A regional hospital group buys operating microscopes by tender for its neurosurgical theatres. It needs a stereo microscope on a wheeled floor stand that one person can park beside the table. The head must reach over the patient from outside the sterile field, move under one hand, and stay where it is left. Surgeon and assistant face each other, and both see in depth. From the handgrips the surgeon also makes small tilts, zooms and focuses by motor.

Staff change cameras and other accessories between operations, and should rebalance the head without tools. If the mains fails, nothing may sink. If a lamp fails, light must return within a minute. The microscope must meet IEC 60601-1, which includes standing on a 10° slope in its transport position, and it is wiped with disinfectant daily. It takes the hospitals' IEC C13 mains leads.

This is a premium product, but the tender also scores service cost over ten years. The maker has a machine shop and an assembly hall. It buys castings, sheet metal, mouldings, prints, optics and circuit boards from regular suppliers.

| Need | Target |
|---|---|
| Yearly volume | 150 |
| Mass | 350 kg at most |
| Footprint at the floor | within 850 x 850 mm |
| Doorways | 2.1 m high, 10 mm threshold |
| Reach, column axis to line of sight | at least 1,600 mm |
| Height of objective above floor | 900 to 1,300 mm |
| Working distance | 240 to 430 mm |
| Magnification with 10x eyepieces, lowest at 430 mm and highest at 240 mm | 1.5 to 10 |
| Accessories on the head | up to 4 kg |
| Swivel; side tilt | 150°; 45° each way |
| Fore-and-aft tilt | 25° back, 100° forward |
| Motorised tilt | at least 5°/s |
| Image steady after release | within 2 s |
| Mains | 115 or 230 V, 1,000 W at most |

# The design

**What the arm has to balance**

I put the head, its tilting carrier and 4 kg of accessories at 28 kg, hanging up to 1.8 m from the column. One hand must move this, so it has to float in every pose. Gas springs would be lighter, but their force changes with angle and age, and they don't adjust easily to a new camera. I choose a counterweight, which the 350 kg limit allows.

The simplest place for it is the upper arm's own tail. With a 950 mm arm and a 265 mm tail, that takes 28 x 950 / 265 = 100 kg, nearly 2 m above the floor. Instead I carry the tail's motion down by a rear rod to a beam at the foot of the vertical arm. Arm, rod, tail and beam form a parallelogram, so the beam always lies parallel to the upper arm. The weight sits 505 mm out on the beam, 385 mm below the main pivot.

The vertical arm is 880 mm from the main pivot to the elbow. Leaning 46° forward with the upper arm level, the line of sight is 112 + 880 sin 46° + 950 + 112 = 1,807 mm from the column. A second, slimmer set of rods and a bell crank keeps the nose link plumb, so the swivel axis stays vertical.

One kilogram on the head needs 880 / 385 = 2.3 kg of counterweight about the main pivot, but only 950 / 505 = 1.9 kg about the elbow. No fixed weight satisfies both. I use steel trim discs of 2.2 kg, one for each kilogram of accessories, and let a motor slide the whole drum by 55 mm to trim the elbow. Its Tr16 x 4 screw holds the drum by friction.

To learn which way to slide, a solenoid bolt couples the arm to a toothed wheel on the beam. A spring-centred lever then rocks toward one of two switches. The lever rocks half a tooth each way, so the bolt always finds a gap.

**Holding still**

Axes 1 to 4 have no motors, only permanent-magnet brakes that close without current. Fully leaned out, 4 kg of accessories added untrimmed make 4 x 9.81 x (0.95 + 0.63) = 62 N m about axis 2, and 37 N m about axis 3. The three large axes get 72 N m brakes. The grip buttons feed the brake coils, so a broken wire also locks the arm.

Axes 2 and 3 share one shaft design: 50 mm journals, two 6010 bearings and a locknut. About 160 kg hangs on the main shaft, some 90 mm to the side of the arm's plane. With bearing centres 64 mm apart, the first bearing carries 1.57 x (154 + 64) / 64 = 5.3 kN, a third of its static rating.

The upper arm is a bent aluminium tube, 75 x 3 mm. At the elbow block's mouth it bends under 28 x 9.81 x 0.88 = 242 N m, or 21 MPa. Even three times that, at the edge of its pin's hole, is 63 MPa against the 240 at which 6061-T6 yields, so strength isn't the question. Stiffness is. As a plain cantilever with 28 kg at its end it swings at about 10 Hz; a 60 mm tube would drop to 7 Hz and take longer to settle.

**A head that tilts about itself**

If the head hung from an ordinary side-tilt hinge above it, every tilt would swing it away from the field. Here two parallel bars, a C-arm and a thin link turn the head about a point in the air, 322 mm under the lower bar's pivot and level with the fore-and-aft axis. The objective's end is then only 137 mm below both tilt axes. It also lies up to 86 mm beside them, so four kilograms there make 4 x 9.81 x 0.162 = 6.4 N m with the slides centred, against brakes of 15 and 10 N m.

Each tilt brake's stator sits on a 60:1 worm wheel. By hand the brake opens; for fine moves it stays closed and the motor turns it through the worm. At 6°/s the head makes 1 rpm, so behind its 84:1 gearbox the motor runs at 5,040 rpm. Three balance adjustments, 25 mm each way, bring the head's centre of mass onto its axes.

**Sight and light**

Changing the working distance by moving the head would disturb the surgeon, so I focus inside. A diverging objective (f -123) and a converging lens (f 129) that slides 20 mm give about 210 to 480 mm. The zoom lenses must keep the product of two distances constant. A cam barrel does that, but a flat brass lever with two slots at right angles does it exactly and is milled in one set-up. The variator's distance runs from 20.7 to 50.7 mm, and the square of that ratio gives 6:1.

A half-silvered rhomboid shares both beams between surgeon and assistant, so they face each other and both see in depth; each loses half the light. Two 300 W xenon modules sit in the stand's body, and only one burns at a time.

**Column, base and cables**

The spindle is bolted to the base, and the body turns round it on two tapered roller bearings. Supplies, lamps and mains inlet turn with the body, so no cable crosses axis 1. The body stands behind and to one side, opposite the drum, which brings the centre of mass back toward the column.

The loom runs through the hollow main shaft and the vertical arm, loops over the elbow, and passes the swivel spindle as four loose bundles, which take the twist. The light guide follows the rods outside.

**Making 150 a year**

The base is sand-cast iron with 10 mm walls, since mass is useful there. Body, column housing and vertical arm are sand-cast A356 with walls of 6 to 7 mm. Welded sheet would suit the volume too, but not the arm's curved hollow shape or easy wiping. Yoke and optical body need 4 mm walls, so they are investment cast. Shafts are turned steel; slides and lens carriers are milled aluminium. The beam is flame-cut from steel plate, because its own mass counts as counterweight.

The larger plastic covers are moulded ABS, about 3 mm thick with 1° of draft. At this volume their tools are hard to pay back, and I accept that for smooth faces. The smaller plastic covers and the grips are printed in ASA. Bearings, brakes, gearmotors, rails, lamps and glass are bought.

Assembly goes upward from the base: column, body, vertical arm, beam, upper arm and rods, then the carrier and head, built on the bench. The 21 kg weight disc and the trim discs go on last before the drum's band and front cover, with locking plungers holding axes 2 and 3, and come off first when the arms are serviced. Lamp cartridges pull out behind their own door.

**Check against the brief**

- Mass: met at an estimated 300 kg, to be confirmed on the scales.
- Base: met, 754 mm across and 770 mm over the brake lever.
- Door height: met. Fully leaned, the elbow is at 1,088 + 880 cos 46° = 1,699 mm; crank and cable loop bring the top to about 1.9 m.
- Threshold: missed from a standstill. The brake pads clear it by 2 mm, but two 80 mm wheels need about 1.3 kN to climb 10 mm. It takes a run-up or a ramp. A run-up could tip the stand, so ramps must come with it, which aren't in the model yet: at 1 in 10, the two wheels take 1,470 x 0.1 = 147 N. IEC 60601-1 also wants a 10 mm step crossed without one, so the run-up is to be tested; if the stand stalls or tips, it needs larger castors.
- Reach: met, 1,807 mm.
- Objective height: met. At 11° of lean with the arm level it is 1,215 mm; 20° down and 6° up cover the range.
- Working distance: met, 210 to 480 mm.
- Magnification: met by thin-lens sums, 170 / 388 x 2.6 x 10 = 11.4 at 240 mm and 170 / 587 x 0.43 x 10 = 1.2 at 430 mm.
- Accessories: 4 kg is held. With all of it at the objective, one balance slide is an estimated 3 mm short, and the brake holds the rest. That slide must travel 31 mm each way, a tenth more than the estimated 28. A 112 mm rail carries its 58 mm block over 27 mm each way at most, so rail, pocket and spindle have to be laid out anew.
- Rebalancing without tools: missed in part. Axis 3 and the head trim by motor, but for the balance slide that is 3 mm short. On axis 2, one kilogram untrimmed leaves up to 6 N m, so staff must be able to change the discs: knurled hand screws hold them and the drum's front cover. Four discs and the screws' heads take 4 x 8 + 8 = 40 of the 43 mm under that cover.
- Swivel and tilts: 165°, 55°, and 30° back with 120° forward. Met only with the assistant's binocular folded down near the ends of both tilts. Whether the buyer allows that has to be asked, and stays open.
- Motorised tilt: designed for 6°/s, to be tested. A joystick on the grip commands it, and rockers beside it zoom and focus.
- Steady image: to be tested; the 10 Hz leaves out the other joints.
- Mains: met. One lamp and a fully loaded 300 W supply draw about 700 W at 85% efficiency. The C14 inlet takes the hospitals' leads.
- Mains failure: missed for want of reserve, and to be tested with 4 kg added untrimmed. The brakes close by themselves, but fully leaned out axis 2 then holds up to 62 + 5 = 67 of its 72 N m, since 5 N m stay there even when trimmed. That is too little above a patient: axis 2 needs 2 x 67 = 134 N m. A second brake behind the first would give 144, but the longer shaft and the loom's way past both brakes have to be worked out. By the same measure axis 3 needs 2 x 37 = 74 N m against 72, and the fore-and-aft tilt 2 x 4 x 9.81 x 0.155 = 12 against 10, so both must get stronger brakes.
- Parking by one person, one-handed movement and daily wiping: to be tested, with a force gauge and the hospitals' disinfectants.
- Lamp failure: to be timed. The user selects the spare lamp and moves the light guide 120 mm to its port.
- 10° slope: missed on a wet floor, and to be tested on a dry one. By estimate it doesn't tip: with 160 of the 300 kg 140 mm off the column axis and the common centre 0.7 m up, the load falls 75 + 123 = 198 mm out, inside the castors' 258 mm. To stay put, the two brake pads, at 470 N each, need a friction of 510 / 940 = 0.54. A wet floor may give less, so the brake lever must lock all four castors too, as no foot reaches them under the base: then the whole weight grips, and 510 / 2,900 = 0.18 is enough. The castors' locks and the linkage to them have to be worked out. The rest of IEC 60601-1 is to be tested too.
- Cost at 150 a year: not costed. Nor is service over ten years, which the tender scores: lamps, wearing parts and visits have to be added up.

Two weak spots remain. The balance latch relies on the controller opening brake 3 in short pulses; without them I estimate that a tooth bears only 25 N m of imbalance. Four kilograms untrimmed make 37 N m, which could break it and let the head sink, so wheel, bolt and the lever's pivot and stops must be sized to catch that without pulses. For that the blow of the falling arm has to be worked out; until then, staying where it is left is missed while axis 3 is being balanced. And the body casting has thick bosses on thin walls, so the first one must be sectioned or X-rayed.

The model below doesn't have the second brake on axis 2, the stronger brakes on axis 3 and the fore-and-aft tilt, the longer slide, the castors' locks, the stronger latch or the ramps yet. I won't release it before all of these are made.

design.py (build123d, millimetres) builds the pieces and their assembly, and ends with product, the parts list, where each made piece names the folder of its shop programs. Part 1 of 8:

FILE: design.py
import functools
import math
import re
from bisect import bisect
from itertools import accumulate

from build123d import *


X, Y, Z, ORIGIN, HERE = Vector(1, 0, 0), Vector(0, 1, 0), Vector(0, 0, 1), Vector(), Location()
CUT = Mode.SUBTRACT

# ---- Linkage
PIVOT = Vector(112, 0, 1088)  # main pivot, axis 2
ARM, LOW = 880, 385  # vertical arm: up to the elbow, down to the lower hub
UPPER, TAIL, CRANK = 950, 265, 140  # upper arm; its tail and the crank's rear arm; the crank's upright
LEAN, SWIVEL = 11, 30
LEAN_BACK, LEAN_OUT = -39, 46  # axis 2, from upright
RAISE, LOWER = 47, 40  # axis 3, from square to the vertical arm
PITCH_DOWN = 69  # the upper arm, from level, whatever the lean
SWIVEL_RANGE, SIDE_TILT, TILT_BACK, TILT_ON = 165, 55, 30, 120
DRAFT = 1
COVER_WALL = 3  # of the mouldings
SLANT = math.tan(math.radians(DRAFT))

# ---- Base and column
BASE, BASE_NOTCH, BASE_LOBE, SKIRT_Z, DECK_Z, BASE_WALL = 760, 320, 88, 24, 138, 10
PEDESTAL_D, PEDESTAL_Z, CLAMP_HOLES = 200, 272, ((-13, 0), (13, 0), (0, -13), (0, 13))
CASTOR_XY, CASTOR_Z, WHEEL_D, TRAIL = 286, 106, 80, 28
FOOT_Y, FOOT_Z, BRAKE_Z, BRAKE_SHAFT_D, THROW, CAM_D = 235, 116, 80, 16, 8, 38  # floor brake
LEVER_Y, CAM_PAST = 330, 8  # the cams go past centre
PAD_GAP, PAD_TRAVEL = 12, 7  # the pads clear a 10 mm threshold; each is sprung, and presses with 470 N (180 to 760 N on a floor that is 3 mm off)
BRACKET_D, BODY_Z, HUB_Z = 208, 365, 440
COLUMN_D, COLUMN_TOP_D, COLUMN_Z = 216, 210.6, 530
TAPER_LOW_Z = 306

# ---- Body
BODY_X, BODY_Y, BODY_TOP, BODY_ARC = (-452, -139), (68, 278), 1158, 310
BODY_PARTING, NECK_Y, ROOF_Z, BODY_WALL, BODY_EDGE = 90, 160, (1075, 958), 7, 18
PAD_Y = 66  # machined pads for the rod eyes and posts
PANEL_AT, PANEL, WINDOW = Vector(-295, 276, 665), (266, 464), (236, 430)
CHASSIS_Y, CHASSIS = 88, (226, 420)
PORT_X, PORT_Z, KNOB_UP = -335, (815, 695), 52
HANDLE_Z, HANDLE_D, HANDLE_Y, HANDLE_X, HANDLE_BEND = 926, 25, (18, 326), (-238, -498, -105), 70
HANDLE_POSTS = ((-395, 0), (-258, 0), (-385, 1), (-180, 1))
HOOD_Y, HOOD_Z, HOOD = 174, 748, (120, 234, 26)
POST_AT, DISPLAY_Z, DISPLAY_W, DISPLAY_H, DISPLAY_D, DISPLAY_LEAN = Vector(-200, 212, 0), 1130, 300, 268, 156, 11
STOP_AT, STOP_D = Vector(-92, PAD_Y, 1040), 30

# ---- Main pivots: one shaft, bearing pair and brake for axes 2 and 3
SHAFT_SEAT, SHAFT_SEAT_D, SHAFT_SPAN, MAIN_FLANGE_Y = 80, 62, 80, -24
ARM_W, ARM_WALL, MAIN_CAP_D, HUB_D = 104, 6.5, 148, 190
ARM_POST, ARM_POST_D = Vector(5, ARM_W / 2, -200), 24

# ---- Counterweight
# With 2 kg of accessories, hub, beam, weights and rod sleeve balance head and arms about axes 2 and 3. Slide D trims axis 3.
# Axis 2 takes one trim disc for each kilogram of accessories, up to four; 5 N m are left at the far end of the lean.
BEAM_Y, BEAM_H, BEAM_END = (-172, -112), 130, 550
DRUM_X, DRUM_D, DRUM_Y, D_TRAVEL = -505, 236, (-290, -186, -120, -48), (-40, 15)  # run in, the drum stays a finger's 25 mm off the rear rod's sleeve
TRIM_D, TRIM_THICK, TRIM_FITTED, TRIM_MOST = 212, 8, 2, 4
D_RAIL_Z, D_BLOCK_X, D_SCREW = 26, -455, Vector(0, -133, -35)
COVER_Y = -230
SENSOR_Y, SENSOR_PIVOT, WHEEL_TEETH, WHEEL_R, STOP_R = -99, -124, 60, 75, 58

# ---- Upper arm and nose
UPPER_Y, TUBE_D, TUBE_WALL, TUBE_BEND = -106, 75, 3, 190
ARCH = ((-20, 0), (127, 0), (402, 124), (740, 124), (UPPER, 0))
NECK_L = 70  # the nose hub, from its axis to the tube's end
NOSE_Y, SWIVEL_Y, FOOT_UNDER = (-44, 26), -34, -82
ROD_D, REAR_ROD_D, EYE_D, TOP_EYE_D, BIG_EYE_D = 22, 35, 42, 58, 86
ROD_WALL = 1.5
EYE_OUT, REAR_EYE_OUT = 20, 35  # a rod's axis, off the face that carries its pin

# ---- Carrier and head: x to the surgeon's right, y away from the surgeon, z up from the swivel housing's top
BAR_Z, TILT_Z, YOKE_BACK, YOKE_FRONT, YOKE_W = (-90, -190), -512, 58, -4, 108
ARM_PIN_X, LINK_PIN_X, BAR_BACK, LUG_Y = -105, -150, 92, (66, 73)
SLIDE_TRAVEL, SPINDLE_OFF, BLOCK_HOLES = 25, 23, 25
WORM_OFF, WORM_RATIO, WHEEL_L, TILT_STOP_R = 38, 60, {"Medium": 31, "Small": 25}, 26
WORM_AT, WORM_BEARINGS, RINGS_AT = 27, (5, 43), 18  # worm and bearings from the motor's face, slip rings along the wheel
WHEEL_ROOM = 65  # the wheel's teeth reach D63
SHIM, CLIP_GROOVE, WHEEL_PLAY = 1, 1.3, 0.05  # circlips locate the tilt shafts and their worm wheels, so that no end load reaches a brake
TILT_FACE, TILT_LID = -62, -121
B_BACK, A_FACE, A_BACK, A_AT = -20, 0, 40, (-40, -574)
OPTIC_X, OPTIC_Y, OPTIC_W, OPTIC_BACK, OPTIC_Z = 86, -72, 92, 92, (-622, -505)
SEAT_Y, SEAT_Z, SEAT_TILT, INCLINE = (-80, 56), -462, 20, (84, 77)
PUPILS, PUPIL_RANGE, DIOPTRE_TRAVEL = 68, (55, 75), 3  # 3 mm is 5 dioptres at 10x
ZOOM_Z, FOCUS_Z, ZOOM_TRAVEL, FOCUS_TRAVEL, STEREO = -555.5, -602.5, 15, 10, 24

# ---- Standard sizes
PITCH = {3: 0.5, 4: 0.7, 5: 0.8, 6: 1, 8: 1.25, 10: 1.5, 12: 1.75, 16: 2, 20: 2.5}
CLEARANCE = {3: 3.4, 4: 4.5, 5: 5.5, 6: 6.6, 8: 9, 10: 11, 12: 13.5}
CAP_HEAD = {3: (5.5, 2.5), 4: (7, 3), 5: (8.5, 4), 6: (10, 5), 8: (13, 6), 10: (16, 8), 12: (18, 10)}
CAP, BUTTON, SUNK, GRUB, TAPPING = "ISO4762", "ISO7380", "ISO10642", "ISO4026", "TAPPING"
BEARINGS = {"626": (6, 19, 6, 10), "608": (8, 22, 7, 12.5), "6901": (12, 24, 6, 15.8), "6001": (12, 28, 8, 17), "6804": (20, 32, 7, 23.8), "6004": (20, 42, 12, 27), "6005": (25, 47, 12, 32),
            "6007": (35, 62, 14, 44), "6010": (50, 80, 16, 60), "32004": (20, 42, 15, 31), "32010": (50, 80, 20, 62), "32012": (60, 95, 23, 75)}  # bore, outside, width, inner ring
BRAKES = {"Large": (140, 6, 112, 74, 30, 126, 6), "Medium": (88, 3, 72, 50, 16, 80, 3), "Small": (72, 3, 56, 40, 14, 64, 3)}  # flange and its thickness, body, bore, height, bolt circle, screws
LEAD_IN, BEARING_FIT = 0.5, 0.02  # housings are bored so much under a bearing's size (N7)
JOURNAL = 0.02  # and journals so much under (g6), so that no shaft is pressed in through the balls
DOWEL_FIT = 0.03  # a loaded dowel's hole is reamed so much under
FAN_HOLES = {80: 71.5, 50: 40}  # the hole squares of standard fans
CIRCLIPS = {12: (11.5, 1, 1.7, 3.3), 20: (19, 1.2, 2.6, 4)}  # DIN 471: groove, thickness, back and lug; the groove is 0.1 wider than the clip


# ================================================================ Sketches and features

def on(at, way, x=None):
    """A place whose z points along way."""
    way = Vector(way).normalized()
    return Plane(Vector(at), x_dir=x or (X if abs(way.X) < 1e-6 else Y if abs(way.Y) < 1e-6 else Z), z_dir=way).location


def point(place, *at):
    return (place * Pos(*at)).position


def heading(place, way):
    return point(place, way) - place.position


def polar(r, degrees):
    return r * math.cos(math.radians(degrees)), r * math.sin(math.radians(degrees))


def ring_of(pcd, count, start=0):
    return [polar(pcd / 2, start + 360 * k / count) for k in range(count)]


def grid(length, width, x=0, y=0):
    return [(x + i * length / 2, y + j * width / 2) for i in (-1, 1) for j in (-1, 1)]


def outline(*corners):
    """A sketch from corners (x, y) or (x, y, r): r rounds the corner, and a negative r chamfers it."""
    runs = []
    for k, (x, y, *r) in enumerate(corners):
        at, r = Vector(x, y), r[0] if r else 0
        back, ahead = ((Vector(*corners[i % len(corners)][:2]) - at).normalized() for i in (k - 1, k + 1))
        half = math.radians(back.get_angle(ahead)) / 2
        leg = r / math.tan(half) if r > 0 else -r
        runs.append((at + back * leg, at + (back + ahead).normalized() * (r / math.sin(half) - r) if r > 0 else None, at + ahead * leg))
    edges = []
    for (a, middle, b), (c, _, _) in zip(runs, runs[1:] + runs[:1]):
        if (b - a).length > 1e-6:
            edges.append(Edge.make_three_point_arc(a, middle, b) if middle else Edge.make_line(a, b))
        if (c - b).length > 1e-6:
            edges.append(Edge.make_line(b, c))
    face = Face(Wire(edges))
    return face if face.normal_at().Z > 0 else -face


def oblong(x0, x1, y0, y1, r=0):
    return outline((x0, y0, r), (x1, y0, r), (x1, y1, r), (x0, y1, r))


def centred(length, width, r=0, x=0, y=0):
    return oblong(x - length / 2, x + length / 2, y - width / 2, y + width / 2, r)


def disc(d, x=0, y=0):
    return Face(Wire.make_circle(d / 2, Plane((x, y, 0))))


def hexagon(across):
    return outline(*ring_of(across / math.cos(math.pi / 6), 6))


def hull(*circles):
    """A belt round circles (x, y, r) that are listed anticlockwise."""
    normals = [math.atan2(b[1] - a[1], b[0] - a[0]) - math.acos((a[2] - b[2]) / math.dist(a[:2], b[:2])) for a, b in zip(circles, circles[1:] + circles[:1])]
    rim = lambda c, angle: Vector(c[0] + c[2] * math.cos(angle), c[1] + c[2] * math.sin(angle))
    edges = []
    for k, c in enumerate(circles):
        start, end = normals[k - 1], normals[k]
        edges += [Edge.make_three_point_arc(rim(c, start), rim(c, start + (end - start) % math.tau / 2), rim(c, end)), Edge.make_line(rim(c, end), rim(circles[(k + 1) % len(circles)], end))]
    return Face(Wire(edges))


def arc_slot(radius, start, end, width):
    at = lambda r, angle: Vector(*polar(r, angle))
    tip = lambda angle, sign: at(radius, angle) + at(width / 2, angle + 90 * sign)
    inner, outer, middle = radius - width / 2, radius + width / 2, (start + end) / 2
    return Face(Wire([Edge.make_three_point_arc(*three) for three in (
        (at(outer, start), at(outer, middle), at(outer, end)), (at(outer, end), tip(end, 1), at(inner, end)),
        (at(inner, end), at(inner, middle), at(inner, start)), (at(inner, start), tip(start, -1), at(outer, start)))]))


def prism(sketch, axis, start, end, taper=0, edge=0, place=HERE):
    """A sketch in (y, z), (x, z) or (x, y), drawn along X, Y or Z from start to end, with draft and a radius on its far edge."""
    plane = Plane.YZ.offset(start) if axis == X else Plane.XZ.offset(-start) if axis == Y else Plane.XY.offset(start)
    face, run = plane * sketch, axis * (end - start)
    face = face if face.normal_at().dot(run) > 0 else -face
    upright = on(plane.origin, run)
    if taper:
        solid = Solid.extrude_taper(face.moved(upright.inverse()), Z * run.length, taper)
        solid = (solid if solid.center().Z > 0 else solid.mirror(Plane.XY)).moved(upright)
    else:
        solid = Solid.extrude(face, run)
    if edge:
        solid = solid.fillet(edge, max(solid.faces(), key=lambda f: f.center().dot(run)).outer_wire().edges())
    return solid.moved(place)


def drafted(sketch, axis, parting, low, high, edge=0):
    """A prism with draft on both sides of the parting."""
    return prism(sketch, axis, parting, low, DRAFT, edge).fuse(prism(sketch, axis, parting, high, DRAFT, edge))


def barrel(at, way, d, back, ahead):
    """A boss with draft on both sides of the parting."""
    return cone(at, -way, d, d - 0.04 * back, back).fuse(cone(at, way, d, d - 0.04 * ahead, ahead))


def pad(*sizes, mode=Mode.ADD, **words):
    add(prism(*sizes, **words), mode=mode)


def rod(at, way, d, length):
    return Solid.make_cylinder(d / 2, length, Plane(on(at, way)))


def cone(at, way, d0, d1, length):
    return Solid.make_cone(d0 / 2, d1 / 2, length, Plane(on(at, way)))


def round_solid(*profile, place=HERE):
    """Corners (diameter, z) or (diameter, z, r), revolved about z."""
    return Solid.revolve(Plane.XZ * outline(*((d / 2, *rest) for d, *rest in profile)), 360, Axis.Z).moved(place)


def turned(*profile, mode=Mode.ADD, place=HERE):
    add(round_solid(*profile, place=place), mode=mode)


def tube(outer, inner, start, end, edge=0):
    turned((inner, start, -edge if inner else 0), (outer, start, -edge), (outer, end, -edge), (inner, end, -edge if inner else 0))


def bent(corners, radius):
    """A centre line through the corners, with bends of one radius."""
    line = Wire.make_polygon(corners, close=False)
    ends = [Vector(corners[0]), Vector(corners[-1])]
    return line.fillet_2d(radius, [v for v in line.vertices() if min((Vector(v) - end).length for end in ends) > 1e-6])


def swept(path, d, wall=0):
    face = disc(d) - disc(d - 2 * wall) if wall else disc(d)
    return Solid.sweep(on(path @ 0, path % 0) * face.face(), path)


# ---- Lofted bodies: rows of (x, y0, y1, z0, z1, n), n = 2 for an ellipse and 6 for a rounded box

def section_wire(x, y0, y1, z0, z1, n):
    y, half, middle, edges = (y0 + y1) / 2, (y1 - y0) / 2, (z0 + z1) / 2, []
    for high in (z1 - middle, z0 - middle):
        lean = math.tan(math.radians(1.5 * DRAFT)) * abs(high)
        turns = [k * math.pi / 400 for k in range(401)]
        rise = [abs(math.sin(t)) ** (2 / n) if 0 < k < 400 else 0 for k, t in enumerate(turns)]
        fine = [(y + (half - lean * r) * math.copysign(abs(math.cos(t)) ** (2 / n), math.cos(t)), middle + high * r) for t, r in zip(turns, rise)]
        run = [0, *accumulate(math.dist(a, b) for a, b in zip(fine, fine[1:]))]
        spots = [(bisect(run, s := run[-1] * k / 12) - 1, s) for k in range(1, 12)]
        points = [fine[0], *([a + (b - a) * (s - run[i]) / (run[i + 1] - run[i]) for a, b in zip(fine[i], fine[i + 1])] for i, s in spots), fine[-1]]
        ways = [Vector(0, -lean, way * high).normalized() * (run[-1] / 12) for way in (1, -1)]
        edges.append(Edge.make_spline([Vector(x, *p) for p in points], ways, parameters=list(range(13)), scale=False))
    return Wire(edges)


def even(rows, count):
    """Rows at even steps, on curves that pass through the given ones and never overshoot them."""
    steps = [math.hypot(b[0] - a[0], max(abs(v - u) for u, v in zip(a[1:5], b[1:5]))) for a, b in zip(rows, rows[1:])]
    rates = [[(v - u) / h for u, v in zip(a, b)] for a, b, h in zip(rows, rows[1:], steps)]
    slopes = [rates[0], *([2 * p * q / (p + q) if p * q > 0 else 0 for p, q in zip(a, b)] for a, b in zip(rates, rates[1:])), rates[-1]]
    out = []
    for i in range(count):
        s, k = i * sum(steps) / (count - 1), 0
        while k < len(steps) - 1 and s > steps[k]:
            s, k = s - steps[k], k + 1
        t, h = s / steps[k], steps[k]
        out.append([(1 + 2 * t) * (1 - t) ** 2 * a + t * (1 - t) ** 2 * h * p + t * t * (3 - 2 * t) * b + t * t * (t - 1) * h * q
                    for a, b, p, q in zip(rows[k], rows[k + 1], slopes[k], slopes[k + 1])])
    return out


def lofted(rows, wall=0, at=Plane.XY, count=36):
    """A smooth solid along x through the rows; with wall, the room inside it."""
    near = [(rows[max(k - 1, 0)], rows[min(k + 1, len(rows) - 1)]) for k in range(len(rows))]
    rows = [(r[0], *(r[i] + wall * math.hypot(1, (b[i] - a[i]) / (b[0] - a[0])) * (1 if i % 2 else -1) for i in range(1, 5)), r[5]) for r, (a, b) in zip(rows, near)]
    return Solid.make_loft([at * section_wire(*r) for r in even(rows, count)])


# ---- Machined features. Each piece keeps its blank and the list of what is cut into it, for the shop's programs.

class Job:
    def __init__(self):
        self.blank, self.skin, self.cores, self.cuts, self.threads = None, None, [], [], []


JOBS, OPEN_JOBS = {}, []


def piece(function):
    @functools.cache
    @functools.wraps(function)
    def build(*sizes):
        OPEN_JOBS.append(job := Job())
        part = function(*sizes)
        job.blank = job.blank or part
        JOBS[(function.__name__, *sizes)] = OPEN_JOBS.pop()
        return part
    return build


def job_of(function, *sizes):
    function(*sizes)
    return JOBS[(function.__name__, *sizes)]


def cored(p, *cores):
    """What stands so far is the pattern; the cores hollow it."""
    OPEN_JOBS[-1].skin, OPEN_JOBS[-1].cores = p.part, cores
    add(list(cores), mode=CUT)


def machine(p, tools, records):
    job = OPEN_JOBS[-1]
    job.blank = job.blank or p.part
    job.cuts += records
    add(tools, mode=CUT)


def hole_tool(at, way, d, depth, tap=0, tap_depth=0, sink=0, lead=0, **_):
    mouth = max(d, tap)
    steps = [(sink, -lead), *([(sink, 0)] if lead else []), (mouth, (sink - mouth) / 2)] if sink else [(mouth, -lead)]
    steps += [(tap, tap_depth), (d, tap_depth)] if tap else []
    return round_solid((0, -lead), *steps, (d, depth), (0, depth + 0.3 * d), place=on(at, way))


def drill(p, spots, way, d, depth, place=HERE, **words):
    """Drilled holes; tap, ream, sink (a countersink's diameter) and lead (metal before the spot) say more. place: where the piece lies among the spots."""
    back = place.inverse()
    holes = [dict(kind="hole", at=point(back, at), way=heading(back, Vector(way)), d=d, depth=depth, **words) for at in spots]
    machine(p, [hole_tool(**hole) for hole in holes], holes)


def tap(p, spots, way, d, depth, place=HERE, pitch=None, **words):
    pitch, back = pitch or PITCH[d], place.inverse()
    drill(p, spots, way, round((d - pitch) * 10 + 0.01) / 10, depth + 2 * pitch, place, tap=d, tap_depth=depth, pitch=pitch, **words)
    OPEN_JOBS[-1].threads += [{"male": False, "d": d, "pitch": pitch, "from": point(back, at), "to": point(back, Vector(at) + Vector(way) * depth)} for at in spots]


def ream(p, spots, way, d, depth, place=HERE, **words):
    drill(p, spots, way, d, depth, place, ream=True, **words)


def pocket(p, place, sketch, depth, above=0, **words):
    """A milled pocket or face: the sketch lies at place, whose z points at the tool; it is cut from above that plane down to depth below it."""
    tool = prism(sketch, Z, above, -depth, place=place)
    machine(p, [tool], [dict(kind="pocket", at=place.position, way=-heading(place, Z), place=place, sketch=sketch, depth=depth, above=above, **words)])


def face_off(p, spots, out, d, stock=4):
    for at in spots:
        pocket(p, on(at, out), disc(d), 0, stock)


def seat(p, at, way, d, depth):
    """A bored seat with a lead-in."""
    tool = round_solid((0, 0), (d + 2 * LEAD_IN, 0), (d, LEAD_IN), (d, depth), (0, depth), place=on(at, way))
    machine(p, [tool], [dict(kind="pocket", at=Vector(at), way=way, place=on(at, -way), sketch=disc(d), depth=depth, above=0, bore=d)])


def bearing_seat(p, at, way, d, depth):
    seat(p, at, way, d - BEARING_FIT, depth)


def soften(p, out, r):
    """A radius round the outline of the face that lies furthest toward out."""
    job = OPEN_JOBS[-1]
    job.blank = job.blank or p.part
    face = max((f for f in p.faces().filter_by(GeomType.PLANE) if f.normal_at().dot(out) > 0.99), key=lambda f: f.center().dot(out))
    job.cuts.append(dict(kind="round", at=face.center(), way=-out, wire=face.outer_wire(), r=r))
    fillet(face.outer_wire().edges(), r)


def male_thread(p, d, pitch, tip, shoulder, relief=True):
    """An outside thread on z, from its tip to a relief at the shoulder."""
    sign, job = math.copysign(1, shoulder - tip), OPEN_JOBS[-1]
    end = shoulder - sign * math.ceil(2 * pitch) * relief
    job.threads.append({"male": True, "d": d, "pitch": pitch, "from": [0, 0, tip], "to": [0, 0, end]})
    if relief:
        root = round(d - 1.5 * pitch, 1)
        machine(p, [round_solid((root, end), (d + 0.01, end), (d + 0.01, shoulder), (root, shoulder))], [dict(kind="thread", d=d, pitch=pitch, tip=tip, end=end, shoulder=shoulder, root=root)])


def groove(p, d, root, start, width):
    """For a circlip, on a shaft that lies along z."""
    machine(p, [round_solid((root, start), (d + 0.01, start), (d + 0.01, start + width), (root, start + width))], [dict(kind="groove", d=d, root=root, start=start, width=width)])


def inner_thread(p, d, pitch, mouth, end):
    """Cut on the lathe, into a bore on z that is one pitch under its size."""
    OPEN_JOBS[-1].threads.append({"male": False, "d": d, "pitch": pitch, "from": [0, 0, mouth], "to": [0, 0, end]})
    machine(p, [round_solid((0, mouth), (d, mouth), (d, end), (0, end))], [dict(kind="inner thread", d=d, pitch=pitch, mouth=mouth, end=end)])


def keyway(p, d, width, start, end):
    """DIN 6885 A, on the +x side of a shaft that lies along z."""
    pocket(p, on((d / 2, 0, (start + end) / 2), X, Z), centred(abs(end - start), width, width / 2), width * 0.55, 1, fit=True)


class Screws:
    """A pattern of screws: the heads bear at spots, and the shanks point along way and pass grip before they thread in."""

    def __init__(self, kind, d, length, grip, way, spots):
        self.kind, self.d, self.length, self.grip, self.way, self.spots = kind, d, length, grip, Vector(way), [Vector(s) for s in spots]
        self.size = f"{kind} {'M' * (kind != TAPPING)}{d}x{length}"

    def along(self, distance):
        return [at + self.way * distance for at in self.spots]

    def copies(self, *frames):
        return [frame * on(at, -self.way) * make_screw(self.kind, self.d, self.length) for frame in frames for at in self.spots]


def screws(kind, d, length, grip, place, spots):
    """Screws whose heads bear on the plane of place, with their shanks along its -z."""
    return Screws(kind, d, length, grip, -heading(place, Z), [point(place, x, y, 0) for x, y in spots])


def clear(p, s, place=HERE, start=0, end=None, well=0, lead=0):
    """The holes that screws pass, from start to end along them; well: the depth of a counterbore over the head."""
    if well:
        for at in s.spots:
            pocket(p, place.inverse() * on(at, -s.way), disc(math.ceil(2 * s.d + 1.5) + 2 * (s.kind == SUNK)), 0, well)
    sink = round(2.24 * s.d + 0.04, 1) if s.kind == SUNK and not start else 0
    drill(p, s.along(start), s.way, CLEARANCE.get(s.d, s.d + 0.5), (end or s.grip) - start + 0.5, place, sink=sink, lead=lead)


def thread(p, s, place=HERE, through=0, lead=0):
    """The holes that screws thread into, blind or through a wall."""
    if s.kind == TAPPING:
        return drill(p, s.along(s.grip), s.way, round(0.78 * s.d, 1), s.length - s.grip + 1, place)
    tap(p, s.along(s.grip), s.way, s.d, round(max(s.length - s.grip, through) + 2 * PITCH[s.d] + 0.1, 1), place, lead=lead)



ARM_AT = Pos(PIVOT) * Rot(0, LEAN, 0)
ELBOW, HUB = point(ARM_AT, 0, 0, ARM), point(ARM_AT, 0, 0, -LOW)
UPPER_AT, BEAM_AT, NOSE_AT = Pos(ELBOW), Pos(HUB), Pos(ELBOW + X * UPPER)
SWIVEL_AT = NOSE_AT * Pos(0, SWIVEL_Y, FOOT_UNDER - 6)
HEAD_AT = SWIVEL_AT * Rot(0, 0, SWIVEL)


# ================================================================ Standard and bought parts

BOUGHT_PRESS, BOUGHT_BOND = 0.05, 0.03  # a bought part is ordered so much tight for a press, and so much loose for retaining compound
SPINDLE_MOTOR_L, SPINDLE_MOTOR_THREAD = 50, 14
WORM_SHAFT_D = BEARINGS["626"][0] - JOURNAL


@piece
def make_screw(kind, d, length):
    tip = min(0.12 * d, 0.6)
    shank = [(0, -length), (d, -length, -tip)]
    with BuildPart() as p:
        if kind == CAP:
            (head, key), top = CAP_HEAD[d], d
            turned(*shank, (d, 0), (head, 0), (head, top, -0.09 * d), (0, top))
        elif kind == BUTTON:
            key, top = CAP_HEAD[d][1] - 0.5 - 0.5 * (d > 4), 0.55 * d
            turned(*shank, (d, 0), (1.9 * d, 0), (1.9 * d, 0.08 * d), (1.5 * d, 0.38 * d), (0.8 * d, top), (0, top))
        elif kind == SUNK:
            key, top = CAP_HEAD[d][1] - 0.5 - 0.5 * (d > 4), 0
            turned(*shank, (d, -0.62 * d), (2.24 * d, 0), (0, 0))
        elif kind == GRUB:
            key, top = d / 2, 0
            turned(*shank, (d, 0), (0, 0))
        else:
            key, top = 0.6 * d, 0.83 * d
            turned((0, -length), (0.2 * d, -length), (d, 0.8 * d - length), (d, 0), (1.9 * d, 0), (1.9 * d, top, -0.3 * d), (0, top))
        pad(hexagon(key), Z, top, top - 0.45 * d, mode=CUT)
    return p.part


@piece
def make_shoulder_screw(d, length):
    """ISO 7379; the shoulder's end is at z = 0."""
    size, long, head, high, key = {5: (4, 7, 9, 4, 3), 8: (6, 11, 13, 5.5, 4), 12: (10, 16, 18, 9, 6), 20: (16, 22, 30, 14, 10)}[d]
    with BuildPart() as p:
        turned((0, -long), (size, -long, -0.6), (size, 0), (d, 0), (d, length), (d * 1.3, length), (d * 1.3, length + 0.3), (head, length + 0.3), (head, length + high, -0.8), (0, length + high))
        pad(hexagon(key), Z, length + high, length + high * 0.4, mode=CUT)
        male_thread(p, size, PITCH[size], -long, 0, relief=False)
    return p.part


@piece
def make_inner_ring(number):
    bore, _, width, race = BEARINGS[number]
    with BuildPart() as p:
        turned((bore, 0, -0.3), (race, 0), (race, width), (bore, width, -0.3))
    return p.part


@piece
def make_outer_ring(number):
    _, outside, width, race = BEARINGS[number]
    with BuildPart() as p:
        turned((race + 0.1, 0), (outside, 0, -0.3), (outside, width, -0.3), (race + 0.1, width))
    return p.part


@piece
def make_dowel(d, length):
    with BuildPart() as p:
        tube(d, 0, 0, length, min(0.1 * d, 0.6))
    return p.part


@piece
def make_circlip(d):
    """DIN 471, as it sits in its groove; its lugs point along x."""
    root, thick, back, lug = CIRCLIPS[d]
    with BuildPart() as p:
        pad(disc(root + 1.5 * back, -back / 4), Z, 0, thick)
        pad(oblong(root / 4, root / 2 + lug - 0.5, -lug - 0.8, lug + 0.8, 1.2), Z, 0, thick)
        add([rod(ORIGIN, Z, root, thick), prism(oblong(0, d, -0.8, 0.8), Z, 0, thick), *(rod((root / 2 + lug / 2 - 0.4, y, 0), Z, lug / 2, thick) for y in (-0.8 - lug / 2, 0.8 + lug / 2))], mode=CUT)
    return p.part


@piece
def make_key(width, length):
    """DIN 6885 A, in its keyway: z = 0 is the shaft's skin."""
    with BuildPart() as p:
        pad(centred(length, width, width / 2), Z, -0.55 * width, 0.35 * width)
    return p.part


@piece
def make_nut(d):
    across, high = {4: (7, 3.2), 6: (10, 5.2)}[d]
    with BuildPart() as p:
        pad(hexagon(across) - disc(d), Z, 0, high)
    return p.part


@piece
def make_sleeve(outside, bore, length):
    """A washer or a spacer."""
    with BuildPart() as p:
        tube(outside, bore, 0, length)
    return p.part


@piece
def make_standoff(length):
    with BuildPart() as p:
        tube(4.2, 3, 0, length)
    return p.part


@piece
def make_ring_terminal():
    """Crimped, for an M6 screw; its lead leaves along x."""
    with BuildPart() as p:
        pad(hull((0, 0, 5.5), (10, 0, 2)) - disc(6.4), Z, 0, LUG)
        add(rod((9, 0, 2.25), X, 4.5, 8))
    return p.part


@piece
def make_clinch_nut():
    with BuildPart() as p:
        turned((4, -0.9), (5.4, -0.9), (5.4, 0), (7.9, 0), (7.9, 2), (4, 2))
    return p.part


@piece
def make_locknut(d):
    """KM4, KM5 or KM10."""
    outside, high, pitch = {20: (32, 6, 1), 25: (38, 7, 1.5), 50: (70, 11, 1.5)}[d]
    with BuildPart() as p:
        turned((d, 0), (outside * 0.83, 0), (outside, high * 0.35), (outside, high), (d, high))
        add([prism(centred(5, 6, 0, outside / 2), Z, 0, high, place=Rot(0, 0, 90 * k)) for k in range(4)], mode=CUT)
        OPEN_JOBS[-1].threads.append({"male": False, "d": d, "pitch": pitch, "from": [0, 0, 0], "to": [0, 0, high]})
    return p.part


@piece
def make_brake_stator(size):
    flange, web, body, bore, high, *_ = BRAKES[size]
    with BuildPart() as p:
        turned((bore, 0), (flange, 0), (flange, web), (body, web), (body, high), (bore, high))
        clear(p, stator_screws(size, 0))
        pad(oblong(-flange / 2, -body / 2, -flange / 14, flange / 14), Z, 0, web, mode=CUT)
    return p.part


@piece
def make_brake_armature(size):
    """Its hub is keyed, and is set to the air gap with retaining compound."""
    _, _, body, _, start, *_ = BRAKES[size]
    hub, bore, web, end, key = (56, 35, start + 8, start + 28, 10) if size == "Large" else (34, 20, start + 4, start + 12, 6)
    with BuildPart() as p:
        turned((bore + BOUGHT_BOND, start), (body, start), (body, web), (hub, web), (hub, end), (bore + BOUGHT_BOND, end))
        pad(oblong(0, bore / 2 + 0.4 * key, -key / 2, key / 2), Z, start, end, mode=CUT)
    return p.part


@piece
def make_motor_case(d, length):
    """A gearmotor with encoder: its face is at z = 0, its body below."""
    with BuildPart() as p:
        turned((0, -length), (d - 1, -length, -0.5), (d - 1, -length * 0.55), (d, -length * 0.55), (d, 0, -0.3), (6.1, 0), (6.1, -8), (0, -8))
    return p.part


@piece
def make_motor_shaft(length):
    with BuildPart() as p:
        tube(6, 0, -8, length, 0.4)
    return p.part


@piece
def make_spindle_motor():
    """A 16 mm gearmotor whose gearbox takes the spindle's thrust, and has an M16 x 1 thread to mount it by."""
    with BuildPart() as p:
        turned((0, -SPINDLE_MOTOR_L), (15, -SPINDLE_MOTOR_L, -0.5), (15, -27), (16, -27), (16, 0, -0.5), (6.1, 0), (6.1, -8), (0, -8))
        male_thread(p, 16, 1, 0, -SPINDLE_MOTOR_THREAD, relief=False)
    return p.part


@piece
def make_spindle_nut():
    """Bronze, with an M10 x 1 thread and a hexagon collar; the collar's face is at z = 0."""
    with BuildPart() as p:
        turned((6.1, 0), (10, 0), (10, 11, -0.5), (6.1, 11))
        pad(hexagon(11) - disc(6.1), Z, -3, 0)
        male_thread(p, 10, 1, 11, 0, relief=False)
    return p.part


@piece
def make_worm():
    """Module 1, one start; drawn to its pitch line. Its hubs bear on the inner rings of its two bearings, and its bore has the motor shaft's flat."""
    start, end = WORM_BEARINGS[0] + 6, WORM_BEARINGS[1]
    with BuildPart() as p:
        turned((0, start), (9, start), (9, start + 2), (15.8, start + 2, -0.5), (15.8, end - 2, -0.5), (9, end - 2), (9, end), (0, end))
        pad(disc(WORM_SHAFT_D + BOUGHT_BOND) - oblong(2.52, 4, -4, 4), Z, start, end, mode=CUT)
    return p.part


@piece
def make_worm_shaft():
    """The gearmotor's shaft, with a flat. Worm and bearings slide on with retaining compound, so that no press load goes through the gearbox."""
    with BuildPart() as p:
        tube(WORM_SHAFT_D, 0, -8, WORM_BEARINGS[1] + 6, 0.4)
        pad(oblong(2.5, 4, -4, 4), Z, WORM_BEARINGS[0] + 6, WORM_BEARINGS[1] + 6, mode=CUT)
    return p.part


@piece
def make_ring_nut():
    """M20 x 1; it closes a worm's bore, and takes up the end play."""
    with BuildPart() as p:
        tube(20, 13, 0, 6, 0.4)
        pad(centred(22, 2), Z, 4, 6, mode=CUT)
        male_thread(p, 20, 1, 0, 6, relief=False)
    return p.part


@piece
def make_mitre_gear():
    """Module 0.5, 24 teeth; drawn to its pitch cone, whose apex is at z = 0."""
    with BuildPart() as p:
        turned((5.99, 4), (7.9, 4), (11.9, 6), (11.9, 7), (10, 7), (10, 12), (5.99, 12))
    return p.part


@piece
def make_brush_holder():
    """Two carbon brushes, for a brake's slip rings."""
    with BuildPart() as p:
        tube(6, 0, 0, 20, 0.3)
    return p.part


@piece
def make_thumb_screw():
    """DIN 464 style, M4 x 25."""
    with BuildPart() as p:
        turned((0, -25), (4, -25, -0.5), (4, 0), (10, 0, -0.5), (10, 9, 1.5), (0, 9))
        male_thread(p, 4, 0.7, -25, 0, relief=False)
    return p.part


@piece
def make_hand_screw(d, length, head, high):
    """Knurled, so that it needs no tool."""
    with BuildPart() as p:
        turned((0, -length), (d, -length, -0.5), (d, 0), (head, 0, -0.5), (head, high, -1), (0, high))
        male_thread(p, d, PITCH[d], -length, 0, relief=False)
    return p.part


@piece
def make_worm_wheel(size):
    """Drawn to its pitch line; it runs free on the shaft, and its hub is ordered with a flange for the brake's stator and two slip rings for its coil."""
    flange, start, end = BRAKES[size][0], (SHIM + CLIP_GROOVE) * (size == "Medium"), WHEEL_L[size]
    with BuildPart() as p:
        turned((20.06, start), (23.5, start), (23.5, 6), (WORM_RATIO, 6), (WORM_RATIO, 14), (40, 14), (40, end - 3), (flange, end - 3), (flange, end), (20.06, end))
        for side in (-1, 1):
            tube(46, 40, RINGS_AT + side * 0.5, RINGS_AT + side * 3)
        thread(p, stator_screws(size, 6), Pos(0, 0, -end))
    return p.part


@piece
def make_rail(size, length):
    """A profile rail along x, standing on z = 0."""
    width, high, s = (15, 10, rail_screws(length)) if size == 15 else (23, 22, D_RAIL_SCREWS)
    with BuildPart() as p:
        waist = [(width / 2, 0), (width / 2, high * 0.5), (width / 2 - 1.5, high * 0.65), (width / 2, high * 0.8), (width / 2, high)]
        pad(outline(*waist, *((-y, z) for y, z in waist[::-1])), X, -length / 2, length / 2)
        add([rod(at, Z, CAP_HEAD[s.d][0] + 0.8, high) for at in s.spots], mode=CUT)
        clear(p, s)
    return p.part


@piece
def make_rail_block(size):
    width, high, wide, long, top, holes, d = (15, 10, 32, 58, 16, (BLOCK_HOLES, BLOCK_HOLES), 3) if size == 15 else (23, 22, 48, 100, 40, (50, 35), 6)
    with BuildPart() as p:
        waist = [(width / 2 + 0.04, high * 0.35), (width / 2 + 0.04, high * 0.5), (width / 2 - 1.45, high * 0.65), (width / 2 + 0.04, high * 0.8), (width / 2 + 0.04, high + 0.04)]
        half = [(wide / 2, top), (wide / 2, high * 0.35), *waist]
        pad(outline(*half, *((-y, z) for y, z in half[::-1])), X, -long / 2, long / 2)
        tap(p, [(x, y, top) for x, y in grid(*holes)], -Z, d, {3: 4, 6: 8}[d])
    return p.part


@piece
def make_buffer(length):
    """A rubber-faced stop on an M8 stud."""
    with BuildPart() as p:
        turned((0, -10), (8, -10, -0.6), (8, 0), (20, 0), (20, length - 8), (16, length - 8), (16, length, 1), (0, length))
        male_thread(p, 8, 1.25, -10, 0, relief=False)
    return p.part


@piece
def make_gland():
    """M20 x 1.5, for the harness in its sleeve."""
    with BuildPart() as p:
        turned((13, -8), (20, -8), (20, 0), (24, 0), (24, 18), (28, 18), (28, 24), (18, 38), (13, 38))
        pad(hexagon(26) - disc(20), Z, 0, 5)
        male_thread(p, 20, 1.5, -8, 0, relief=False)
    return p.part


@piece
def make_cable_bush(hole, bore, length):
    """Rubber; it is pushed into its hole from z = 0 down."""
    with BuildPart() as p:
        turned((bore, -length), (hole + 0.4, -length, -0.6), (hole + 0.4, 0), (hole + 4, 0), (hole + 4, 2, 1), (bore, 2, -0.5))
    return p.part


@piece
def make_fan(size, high):
    with BuildPart() as p:
        pad(centred(size, size, size / 12) - disc(size - 4), Z, 0, high)
        add([rod(ORIGIN, Z, size * 0.42, high), *(prism(centred(size - 2, size / 8), Z, 2, 4, place=Rot(0, 0, 60 * k)) for k in range(3))])
        add([rod((x, y, 0), Z, 4.5 if size > 60 else 4.3, high) for x, y in grid(FAN_HOLES[size], FAN_HOLES[size])], mode=CUT)
    return p.part


@piece
def make_fan_guard():
    with BuildPart() as p:
        pad(centred(50, 50, 4) - [arc_slot(r, 90 * k + 360 / r / 2, 90 * k + 90 - 360 / r / 2, 3.5) for r in (9, 14, 19) for k in range(4)], Z, 0, 1)
        add([rod((x, y, 0), Z, CLEARANCE[4], 1) for x, y in grid(FAN_HOLES[50], FAN_HOLES[50])], mode=CUT)
    return p.part


@piece
def make_lens(d, thick):
    with BuildPart() as p:
        turned((0, 0), (d, 0), (d, thick - 1), (d * 0.6, thick, d * 0.8), (0, thick))
    return p.part


@piece
def make_hollow_lens(d, thick):
    """A diverging lens, with a flat rim."""
    rim, sag = 0.42 * d, 0.4 * thick
    radius = (rim ** 2 + sag ** 2) / (2 * sag)
    with BuildPart() as p:
        tube(d, 0, 0, thick)
        with Locations((0, 0, thick - sag + radius)):
            Sphere(radius, mode=CUT)
    return p.part


@piece
def make_retaining_ring():
    with BuildPart() as p:
        tube(OBJECTIVE_THREAD[0], 52, 0, 3, 0.3)
        pad(centred(OBJECTIVE_THREAD[0] + 2, 2), Z, 2, 3, mode=CUT)
        male_thread(p, *OBJECTIVE_THREAD, 0, 3, relief=False)
    return p.part


@piece
def make_ball_bushing():
    """LM6UU, with its two grooves; z = 0 is its middle."""
    root, thick, *_ = CIRCLIPS[12]
    with BuildPart() as p:
        tube(12, 6.03, -LENS_BUSH_L / 2, LENS_BUSH_L / 2, 0.3)
        for side in (-1, 1):
            turned((root, side * CLIP_Z), (13, side * CLIP_Z), (13, side * (CLIP_Z + thick + 0.1)), (root, side * (CLIP_Z + thick + 0.1)), mode=CUT)
    return p.part


@piece
def make_block(length, width, high, r=0):
    with BuildPart() as p:
        pad(centred(length, width, r), Z, 0, high)
    return p.part


@piece
def make_limit_switch():
    """Inductive; it senses in front of its end at x = 0."""
    with BuildPart() as p:
        pad(oblong(0, 22, -5, 5, 1), Z, 0, 6)
        clear(p, SWITCH_SCREW)
    return p.part


@piece
def make_plunger_body():
    """Indexing plunger with a rest position, M20 x 1.5."""
    with BuildPart() as p:
        turned((12.05, -20), (20, -20, -0.6), (20, 0), (33, 0), (33, 8, -1), (22, 8), (22, 30), (16, 30), (16, 4), (12.05, 4))
        male_thread(p, 20, 1.5, -20, 0, relief=False)
    return p.part


@piece
def make_plunger_pin(reach):
    with BuildPart() as p:
        turned((0, -reach), (12, -reach, -1), (12, 12), (15.9, 12), (15.9, 38), (30, 38), (30, 58, -2), (0, 58))
    return p.part


def stator_screws(size, length, more=0):
    """They pass the flange of a brake, and more beyond it."""
    _, web, *_, pcd, d = BRAKES[size]
    return screws(CAP, d, length, web + more, Pos(0, 0, web), ring_of(pcd, 4, 45))


BRAKE_SCREWS, MEDIUM_BRAKE_SCREWS, SMALL_BRAKE_SCREWS = stator_screws("Large", 16), stator_screws("Medium", 6), stator_screws("Small", 6)
D_RAIL_SCREWS = screws(CAP, 6, 25, 13, Pos(0, 0, 13), [(x, 0) for x in (-92, 52, 92)])
SWITCH_SCREW = screws(CAP, 3, 12, 6, Pos(0, 0, 6), [(12, 0)])


def rail_screws(length):
    return screws(CAP, 3, 10, 5.5, Pos(0, 0, 5.5), [(x, 0) for x in (8 - length / 2, 22 - length / 2, length / 2 - 22, length / 2 - 8)])


# ================================================================ Base, floor brake and column (axis 1)

CASTORS = [Pos(x, y, CASTOR_Z) for x, y in grid(2 * CASTOR_XY, 2 * CASTOR_XY)]
WHEEL_AT = on((0, -TRAIL, WHEEL_D / 2 - CASTOR_Z), X)
FEET = [Pos(0, y, 0) for y in (FOOT_Y, -FOOT_Y)]

FOOT_SCREWS = screws(CAP, 6, 16, 8, on((0, 0, FOOT_Z - 8), -Z), ring_of(76, 4, 45))
CAM_AT = polar(THROW, 90 + CAM_PAST)
CAM_SCREW = Screws(GRUB, 5, 12, 0, -X, [(15.5, 0, BRAKE_Z)])  # its tip stands in a hole of the shaft
FOOT_D, FOOT_BORE, FOOT_FLOOR, PLUNGER_D, RAM_D = 65, 57, 34, 30, 21
PLUNGER_TOP, RAM_Z, PAD_SPRING_L = round(BRAKE_Z + CAM_AT[1] - CAM_D / 2, 2), (PAD_GAP + 8.6, 40), 24
RAM_SCREW = Screws(GRUB, 5, 6, 0, -X, [(14.7, 0, 34.5)])  # its tip runs along the ram's flat, and lifts the ram
SHAFT_PINS = (LEVER_Y + 5, FOOT_Y - FOOT_D / 2 - 2.3)
LEVER_PINS = [on((x, LEVER_Y - 12, BRAKE_Z - 17), Y) for x in (-32, 32)]
SPINDLE_SCREWS = screws(CAP, 10, 35, 16, Pos(0, 0, PEDESTAL_Z + 16), ring_of(116, 6))
BODY_SCREWS = screws(CAP, 12, 40, 22, on((0, 0, BODY_Z - 22), -Z), [(-178, -118), (-178, -212), (-300, -138), (-300, -192)])
HOUSING_SCREWS = screws(CAP, 6, 20, 10, Pos(0, 0, BODY_Z + 10), [polar(89, a) for a in (235, 325, 55)])
CAP_SCREWS = [Screws(GRUB, 4, 6, 0, -Vector(*polar(1, a)), [(*polar(104, a), COLUMN_Z - 8)]) for a in (315, 75, 225)]
COLUMN_BRAKE = Pos(0, 0, HUB_Z)
LEG_CORNER = (-139, 272)
REAR_BOSS = Rot(0, 0, 58)
HOUSING_BOSSES = [Pos(-94, -28), REAR_BOSS * Pos(98, 0)]
HOUSING_WALL = 6
LEG_TURN = math.degrees(math.atan2(LEG_CORNER[1], LEG_CORNER[0]) - math.acos(COLUMN_D / 2 / math.hypot(*LEG_CORNER)))
GRILLE_AT = Rot(0, 0, LEG_TURN) * Pos(COLUMN_D / 2, 0, BODY_Z - 3) * Rot(0, -DRAFT, 0) * on((0, 165, 85), X)
GRILLE_SCREWS = screws(BUTTON, 3, 8, 2, GRILLE_AT * Pos(0, 0, 2), [(-60, 0), (60, 0)])


def base_plan(inset):
    tip, notch = BASE / 2 + 31 - inset * 1.29, BASE_NOTCH - inset
    side = [(-55, -notch, 60 + inset), (55, -notch, 60 + inset), (tip, -tip, BASE_LOBE - inset)]
    return outline(*((*tuple(Vector(x, y).rotate(Axis.Z, 90 * k))[:2], r) for k in range(4) for x, y, r in side))


@piece
def make_base():
    under = DECK_Z - 13
    with BuildPart() as p:
        pad(base_plan(0), Z, SKIRT_Z, DECK_Z, taper=2, edge=14)
        turned((0, under), (596, under), (596, DECK_Z), (400, 156, 400), (PEDESTAL_D + 3, 196, 32), (PEDESTAL_D, PEDESTAL_Z + 3), (0, PEDESTAL_Z + 3))
        pad(oblong(-46, 46, BASE_NOTCH - 9, LEVER_Y + 0.5, 4), Z, SKIRT_Z, BRAKE_Z + 26, taper=1.5, edge=1.5)
        add(cone(Z * (PEDESTAL_Z + 3), -Z, 50, 46, 24), mode=CUT)
        room = prism(base_plan(BASE_WALL), Z, SKIRT_Z, under, taper=2, edge=6).fuse(
            prism(base_plan(BASE_WALL), Z, SKIRT_Z, SKIRT_Z - 30, taper=3),
            round_solid((0, 100), (580, 100), (580, under + 0.5), (390, 143, 400), (PEDESTAL_D - 34, 186, 40), (PEDESTAL_D - 40, PEDESTAL_Z - 32, 12), (0, PEDESTAL_Z - 32)))
        room = room.cut(*(cone(c.position - Z * 3, Z, 50, 62, 60) for c in CASTORS), *(cone(f.position + Z * (FOOT_Z - 3), Z, 96, 104, 60) for f in FEET))
        cored(p, room)
        face_off(p, [Z * PEDESTAL_Z], Z, PEDESTAL_D + 10)
        seat(p, Z * PEDESTAL_Z, -Z, 60, 14)
        face_off(p, [c.position for c in CASTORS], -Z, 56)
        face_off(p, [f.position + Z * FOOT_Z for f in FEET], -Z, 102)
        thread(p, SPINDLE_SCREWS)
        drill(p, [(x, y, PEDESTAL_Z - 21) for x, y in CLAMP_HOLES], -Z, 6.6, 12)
        tap(p, [c.position for c in CASTORS], Z, 12, 20)
        for foot in FEET:
            thread(p, FOOT_SCREWS, foot.inverse())
        drill(p, [(0, LEVER_Y, BRAKE_Z)], -Y, BRAKE_SHAFT_D + 1, 28)
        ream(p, [at.position + Y * 12 for at in LEVER_PINS], -Y, 8, 12)
    return p.part


@piece
def make_castor_stem():
    with BuildPart() as p:
        turned((0, 16), (12, 16, -0.6), (12, 0), (48, 0), (48, -6), (24, -6), (24, -12), (32, -12), (32, -15), (0, -15))
        male_thread(p, 12, 1.75, 16, 0, relief=False)
    return p.part


@piece
def make_castor_fork():
    axle = WHEEL_D / 2 - CASTOR_Z
    with BuildPart() as p:
        turned((24.1, -6.05), (52, -6.05), (52, -20), (0, -20), (0, -15.05), (32.1, -15.05), (32.1, -11.95), (24.1, -11.95))
        for x in (-19, 16):
            pad(outline((-17, -18), (17, -18), (12 - TRAIL, axle - 10, 6), (-12 - TRAIL, axle - 10, 6)), X, x, x + 3)
        add(rod((-19, -TRAIL, axle), X, 12, 38))
    return p.part


@piece
def make_castor_wheel():
    with BuildPart() as p:
        turned((12.1, -15.9), (24, -15.9), (24, -14), (WHEEL_D, -14, 5), (WHEEL_D, 14, 5), (24, 14), (24, 15.9), (12.1, 15.9))
    return p.part


@piece
def make_foot_guide():
    with BuildPart() as p:
        turned((PLUNGER_D + 0.1, SKIRT_Z, -0.5), (FOOT_D, SKIRT_Z, -1), (FOOT_D, FOOT_Z - 8), (92, FOOT_Z - 8, -0.5), (92, FOOT_Z, -0.5), (FOOT_BORE, FOOT_Z, -1), (FOOT_BORE, FOOT_FLOOR), (PLUNGER_D + 0.1, FOOT_FLOOR))
        clear(p, FOOT_SCREWS)
        ream(p, [(0, FOOT_D / 2, BRAKE_Z)], -Y, BRAKE_SHAFT_D + 0.03, FOOT_D + 2)
        drill(p, [(FOOT_D / 2, 0, BRAKE_Z)], -X, 8, 6)
    return p.part


@piece
def make_foot_plunger():
    """A cup over the pad's spring and ram."""
    bottom, roof = FOOT_FLOOR - 5, RAM_Z[1] + PAD_SPRING_L
    with BuildPart() as p:
        turned((RAM_D, bottom, -0.5), (PLUNGER_D, bottom, -0.8), (PLUNGER_D, PLUNGER_TOP - 5), (FOOT_BORE - 0.2, PLUNGER_TOP - 5, -0.5), (FOOT_BORE - 0.2, PLUNGER_TOP, -0.5), (0, PLUNGER_TOP), (0, roof), (RAM_D, roof))
        tap(p, RAM_SCREW.spots, -X, 5, 6.2, lead=0.3)
    return p.part


@piece
def make_foot_ram():
    low, high = RAM_Z
    with BuildPart() as p:
        tube(RAM_D - 0.1, 0, low, high, 0.5)
        tap(p, [Z * low], Z, 8, 10)
        pocket(p, on((8.4, 0, RAM_SCREW.spots[0].Z - PAD_TRAVEL / 2), X, Z), centred(PAD_TRAVEL + RAM_SCREW.d, 30, 4), 0, 3)
    return p.part


@piece
def make_foot_spring():
    with BuildPart() as p:
        tube(38, 34, 0, PLUNGER_TOP - 5 - FOOT_FLOOR)
    return p.part


@piece
def make_floor_pad():
    with BuildPart() as p:
        turned((0, PAD_GAP), (44, PAD_GAP, 2), (44, RAM_Z[0]), (8, RAM_Z[0]), (8, RAM_Z[0] + 8, -0.6), (0, RAM_Z[0] + 8))
        male_thread(p, 8, 1.25, RAM_Z[0] + 8, RAM_Z[0], relief=False)
    return p.part


@piece
def make_brake_cam():
    with BuildPart() as p:
        pad(disc(CAM_D, CAM_AT[0], BRAKE_Z + CAM_AT[1]), Y, -6, 6)
        seat(p, (0, 6, BRAKE_Z), -Y, BRAKE_SHAFT_D, 12.5)
        tap(p, CAM_SCREW.spots, -X, 5, 9.6, lead=1.8)
    return p.part


@piece
def make_brake_shaft():
    with BuildPart() as p:
        add(rod((0, -FOOT_Y - 36, BRAKE_Z), Y, BRAKE_SHAFT_D, FOOT_Y + 36 + LEVER_Y + 21))
        tap(p, [(0, LEVER_Y + 21, BRAKE_Z)], -Y, 8, 10)
        drill(p, [point(foot, BRAKE_SHAFT_D / 2, 0, BRAKE_Z) for foot in FEET], -X, 5.05, 4.5)
        ream(p, [(0, y, BRAKE_Z + BRAKE_SHAFT_D / 2) for y in SHAFT_PINS], -Z, 4, BRAKE_SHAFT_D + 2)
    return p.part


@piece
def make_brake_lever():
    y = LEVER_Y + 0.5
    with BuildPart() as p:
        pad(outline((-18, y, 3), (48, y, 10), (150, y + 30, 10), (186, y + 36, 3), (186, y + 62, 3), (172, y + 62, 3), (172, y + 44, 6), (46, y + 11, 10), (20, y + 11, 6), (20, y + 21, 3), (-18, y + 21, 3)), Z, BRAKE_Z - 13, BRAKE_Z + 13)
        soften(p, Z, 2)
        ream(p, [(0, y, BRAKE_Z)], Y, BRAKE_SHAFT_D, 23, sink=BRAKE_SHAFT_D + 1.2)
        ream(p, [(0, LEVER_Y + 5, BRAKE_Z + 13)], -Z, 4, 28)
    return p.part


@piece
def make_star_knob():
    with BuildPart() as p:
        turned((0, -7), (8, -7, -0.6), (8, 0), (26, 0), (24, 16), (62, 22), (62, 34, 4), (0, 34))
        add([rod((x, y, 14), Z, 40, 22) for x, y in ring_of(80, 4, 45)], mode=CUT)
        male_thread(p, 8, 1.25, -7, 0, relief=False)
    return p.part


@piece
def make_column_spindle():
    with BuildPart() as p:
        turned((0, PEDESTAL_Z - 12), (59.98, PEDESTAL_Z - 12, -1), (59.98, PEDESTAL_Z), (140, PEDESTAL_Z, -1), (140, PEDESTAL_Z + 16, -1), (72, PEDESTAL_Z + 16, 3), (72, TAPER_LOW_Z),
               (60, TAPER_LOW_Z), (60, TAPER_LOW_Z + 25, -1), (56, TAPER_LOW_Z + 25), (56, HUB_Z - 24, -1), (50, HUB_Z - 24), (50, HUB_Z + 14, -1), (35, HUB_Z + 14), (35, HUB_Z + 60, -1), (0, HUB_Z + 60))
        male_thread(p, 50, 1.5, HUB_Z + 14, HUB_Z - 2)
        keyway(p, 35, 10, HUB_Z + 31, HUB_Z + 56)
        clear(p, SPINDLE_SCREWS)
    return p.part


def bracket_plan(inset):
    return hull((0, 0, BRACKET_D / 2 - inset), (-160, 226, 30 - inset), (-306, 196, 30 - inset), (-306, 134, 30 - inset))


@piece
def make_bracket():
    top, bottom = BODY_Z + 3, PEDESTAL_Z + 2
    wedge = lambda lift: prism(outline((-345, 338 + lift), (-128, bottom + lift, 60), (120, bottom + lift), (120, 240), (-345, 240)), Y, -120, 280)
    with BuildPart() as p:
        pad(bracket_plan(0), Z, top, bottom, taper=DRAFT)
        pad(outline((-345, 30), (-345, -120), (-104, -120), (-104, 5, 40), (-200, 84, 40), (-345, 104)), Z, 260, top + 1, taper=DRAFT, mode=CUT)
        add(wedge(0), mode=CUT)
        pad(centred(44, 40, 10, -92, -28), Z, top, BODY_Z - 30, taper=2, edge=6)
        pad(centred(44, 40, 10, 96), Z, top, BODY_Z - 30, taper=2, edge=6, place=REAR_BOSS)
        add(cone(Z * top, Z, 143, 140, HUB_Z + 3 - top))
        well = outline((-24, 112, 8), (-150, 240, 16), (-320, 208, 14), (-320, 122, 14), (-192, 100, 40), (-98, 42, 8), (-70, 82, 60))
        hollow = prism(well, Z, top, bottom + 8, taper=2).cut(wedge(10), *(cone(at - Z * 80, Z, 54, 46, 110) for at in BODY_SCREWS.spots))
        cored(p, hollow.fuse(prism(well, Z, top, top + 25, taper=3)),
              round_solid((0, 250), (178, 250), (184, bottom), (180, BODY_Z - 15, 8), (124, BODY_Z - 15, 8), (120, TAPER_LOW_Z - 5, 2), (70, TAPER_LOW_Z - 5), (70, 338), (106, 372, 12), (106, 404, 10), (70, 412),
                          (70, HUB_Z + 3), (66, HUB_Z + 30), (0, HUB_Z + 30)))
        pocket(p, Pos(0, 0, BODY_Z), oblong(-360, 130, -130, 280, 20) - disc(147), 0, 4)
        face_off(p, [Z * HUB_Z], Z, 150)
        bearing_seat(p, Z * HUB_Z, -Z, 80, 20)
        face_off(p, [Z * (TAPER_LOW_Z - 2)], -Z, 130)
        bearing_seat(p, Z * (TAPER_LOW_Z - 2), Z, 95, 25)
        pocket(p, on(Z * (TAPER_LOW_Z + 23), -Z), disc(84), 2)
        clear(p, BODY_SCREWS, well=62)
        thread(p, BRAKE_SCREWS, COLUMN_BRAKE.inverse())
        thread(p, HOUSING_SCREWS, through=15)
    return p.part
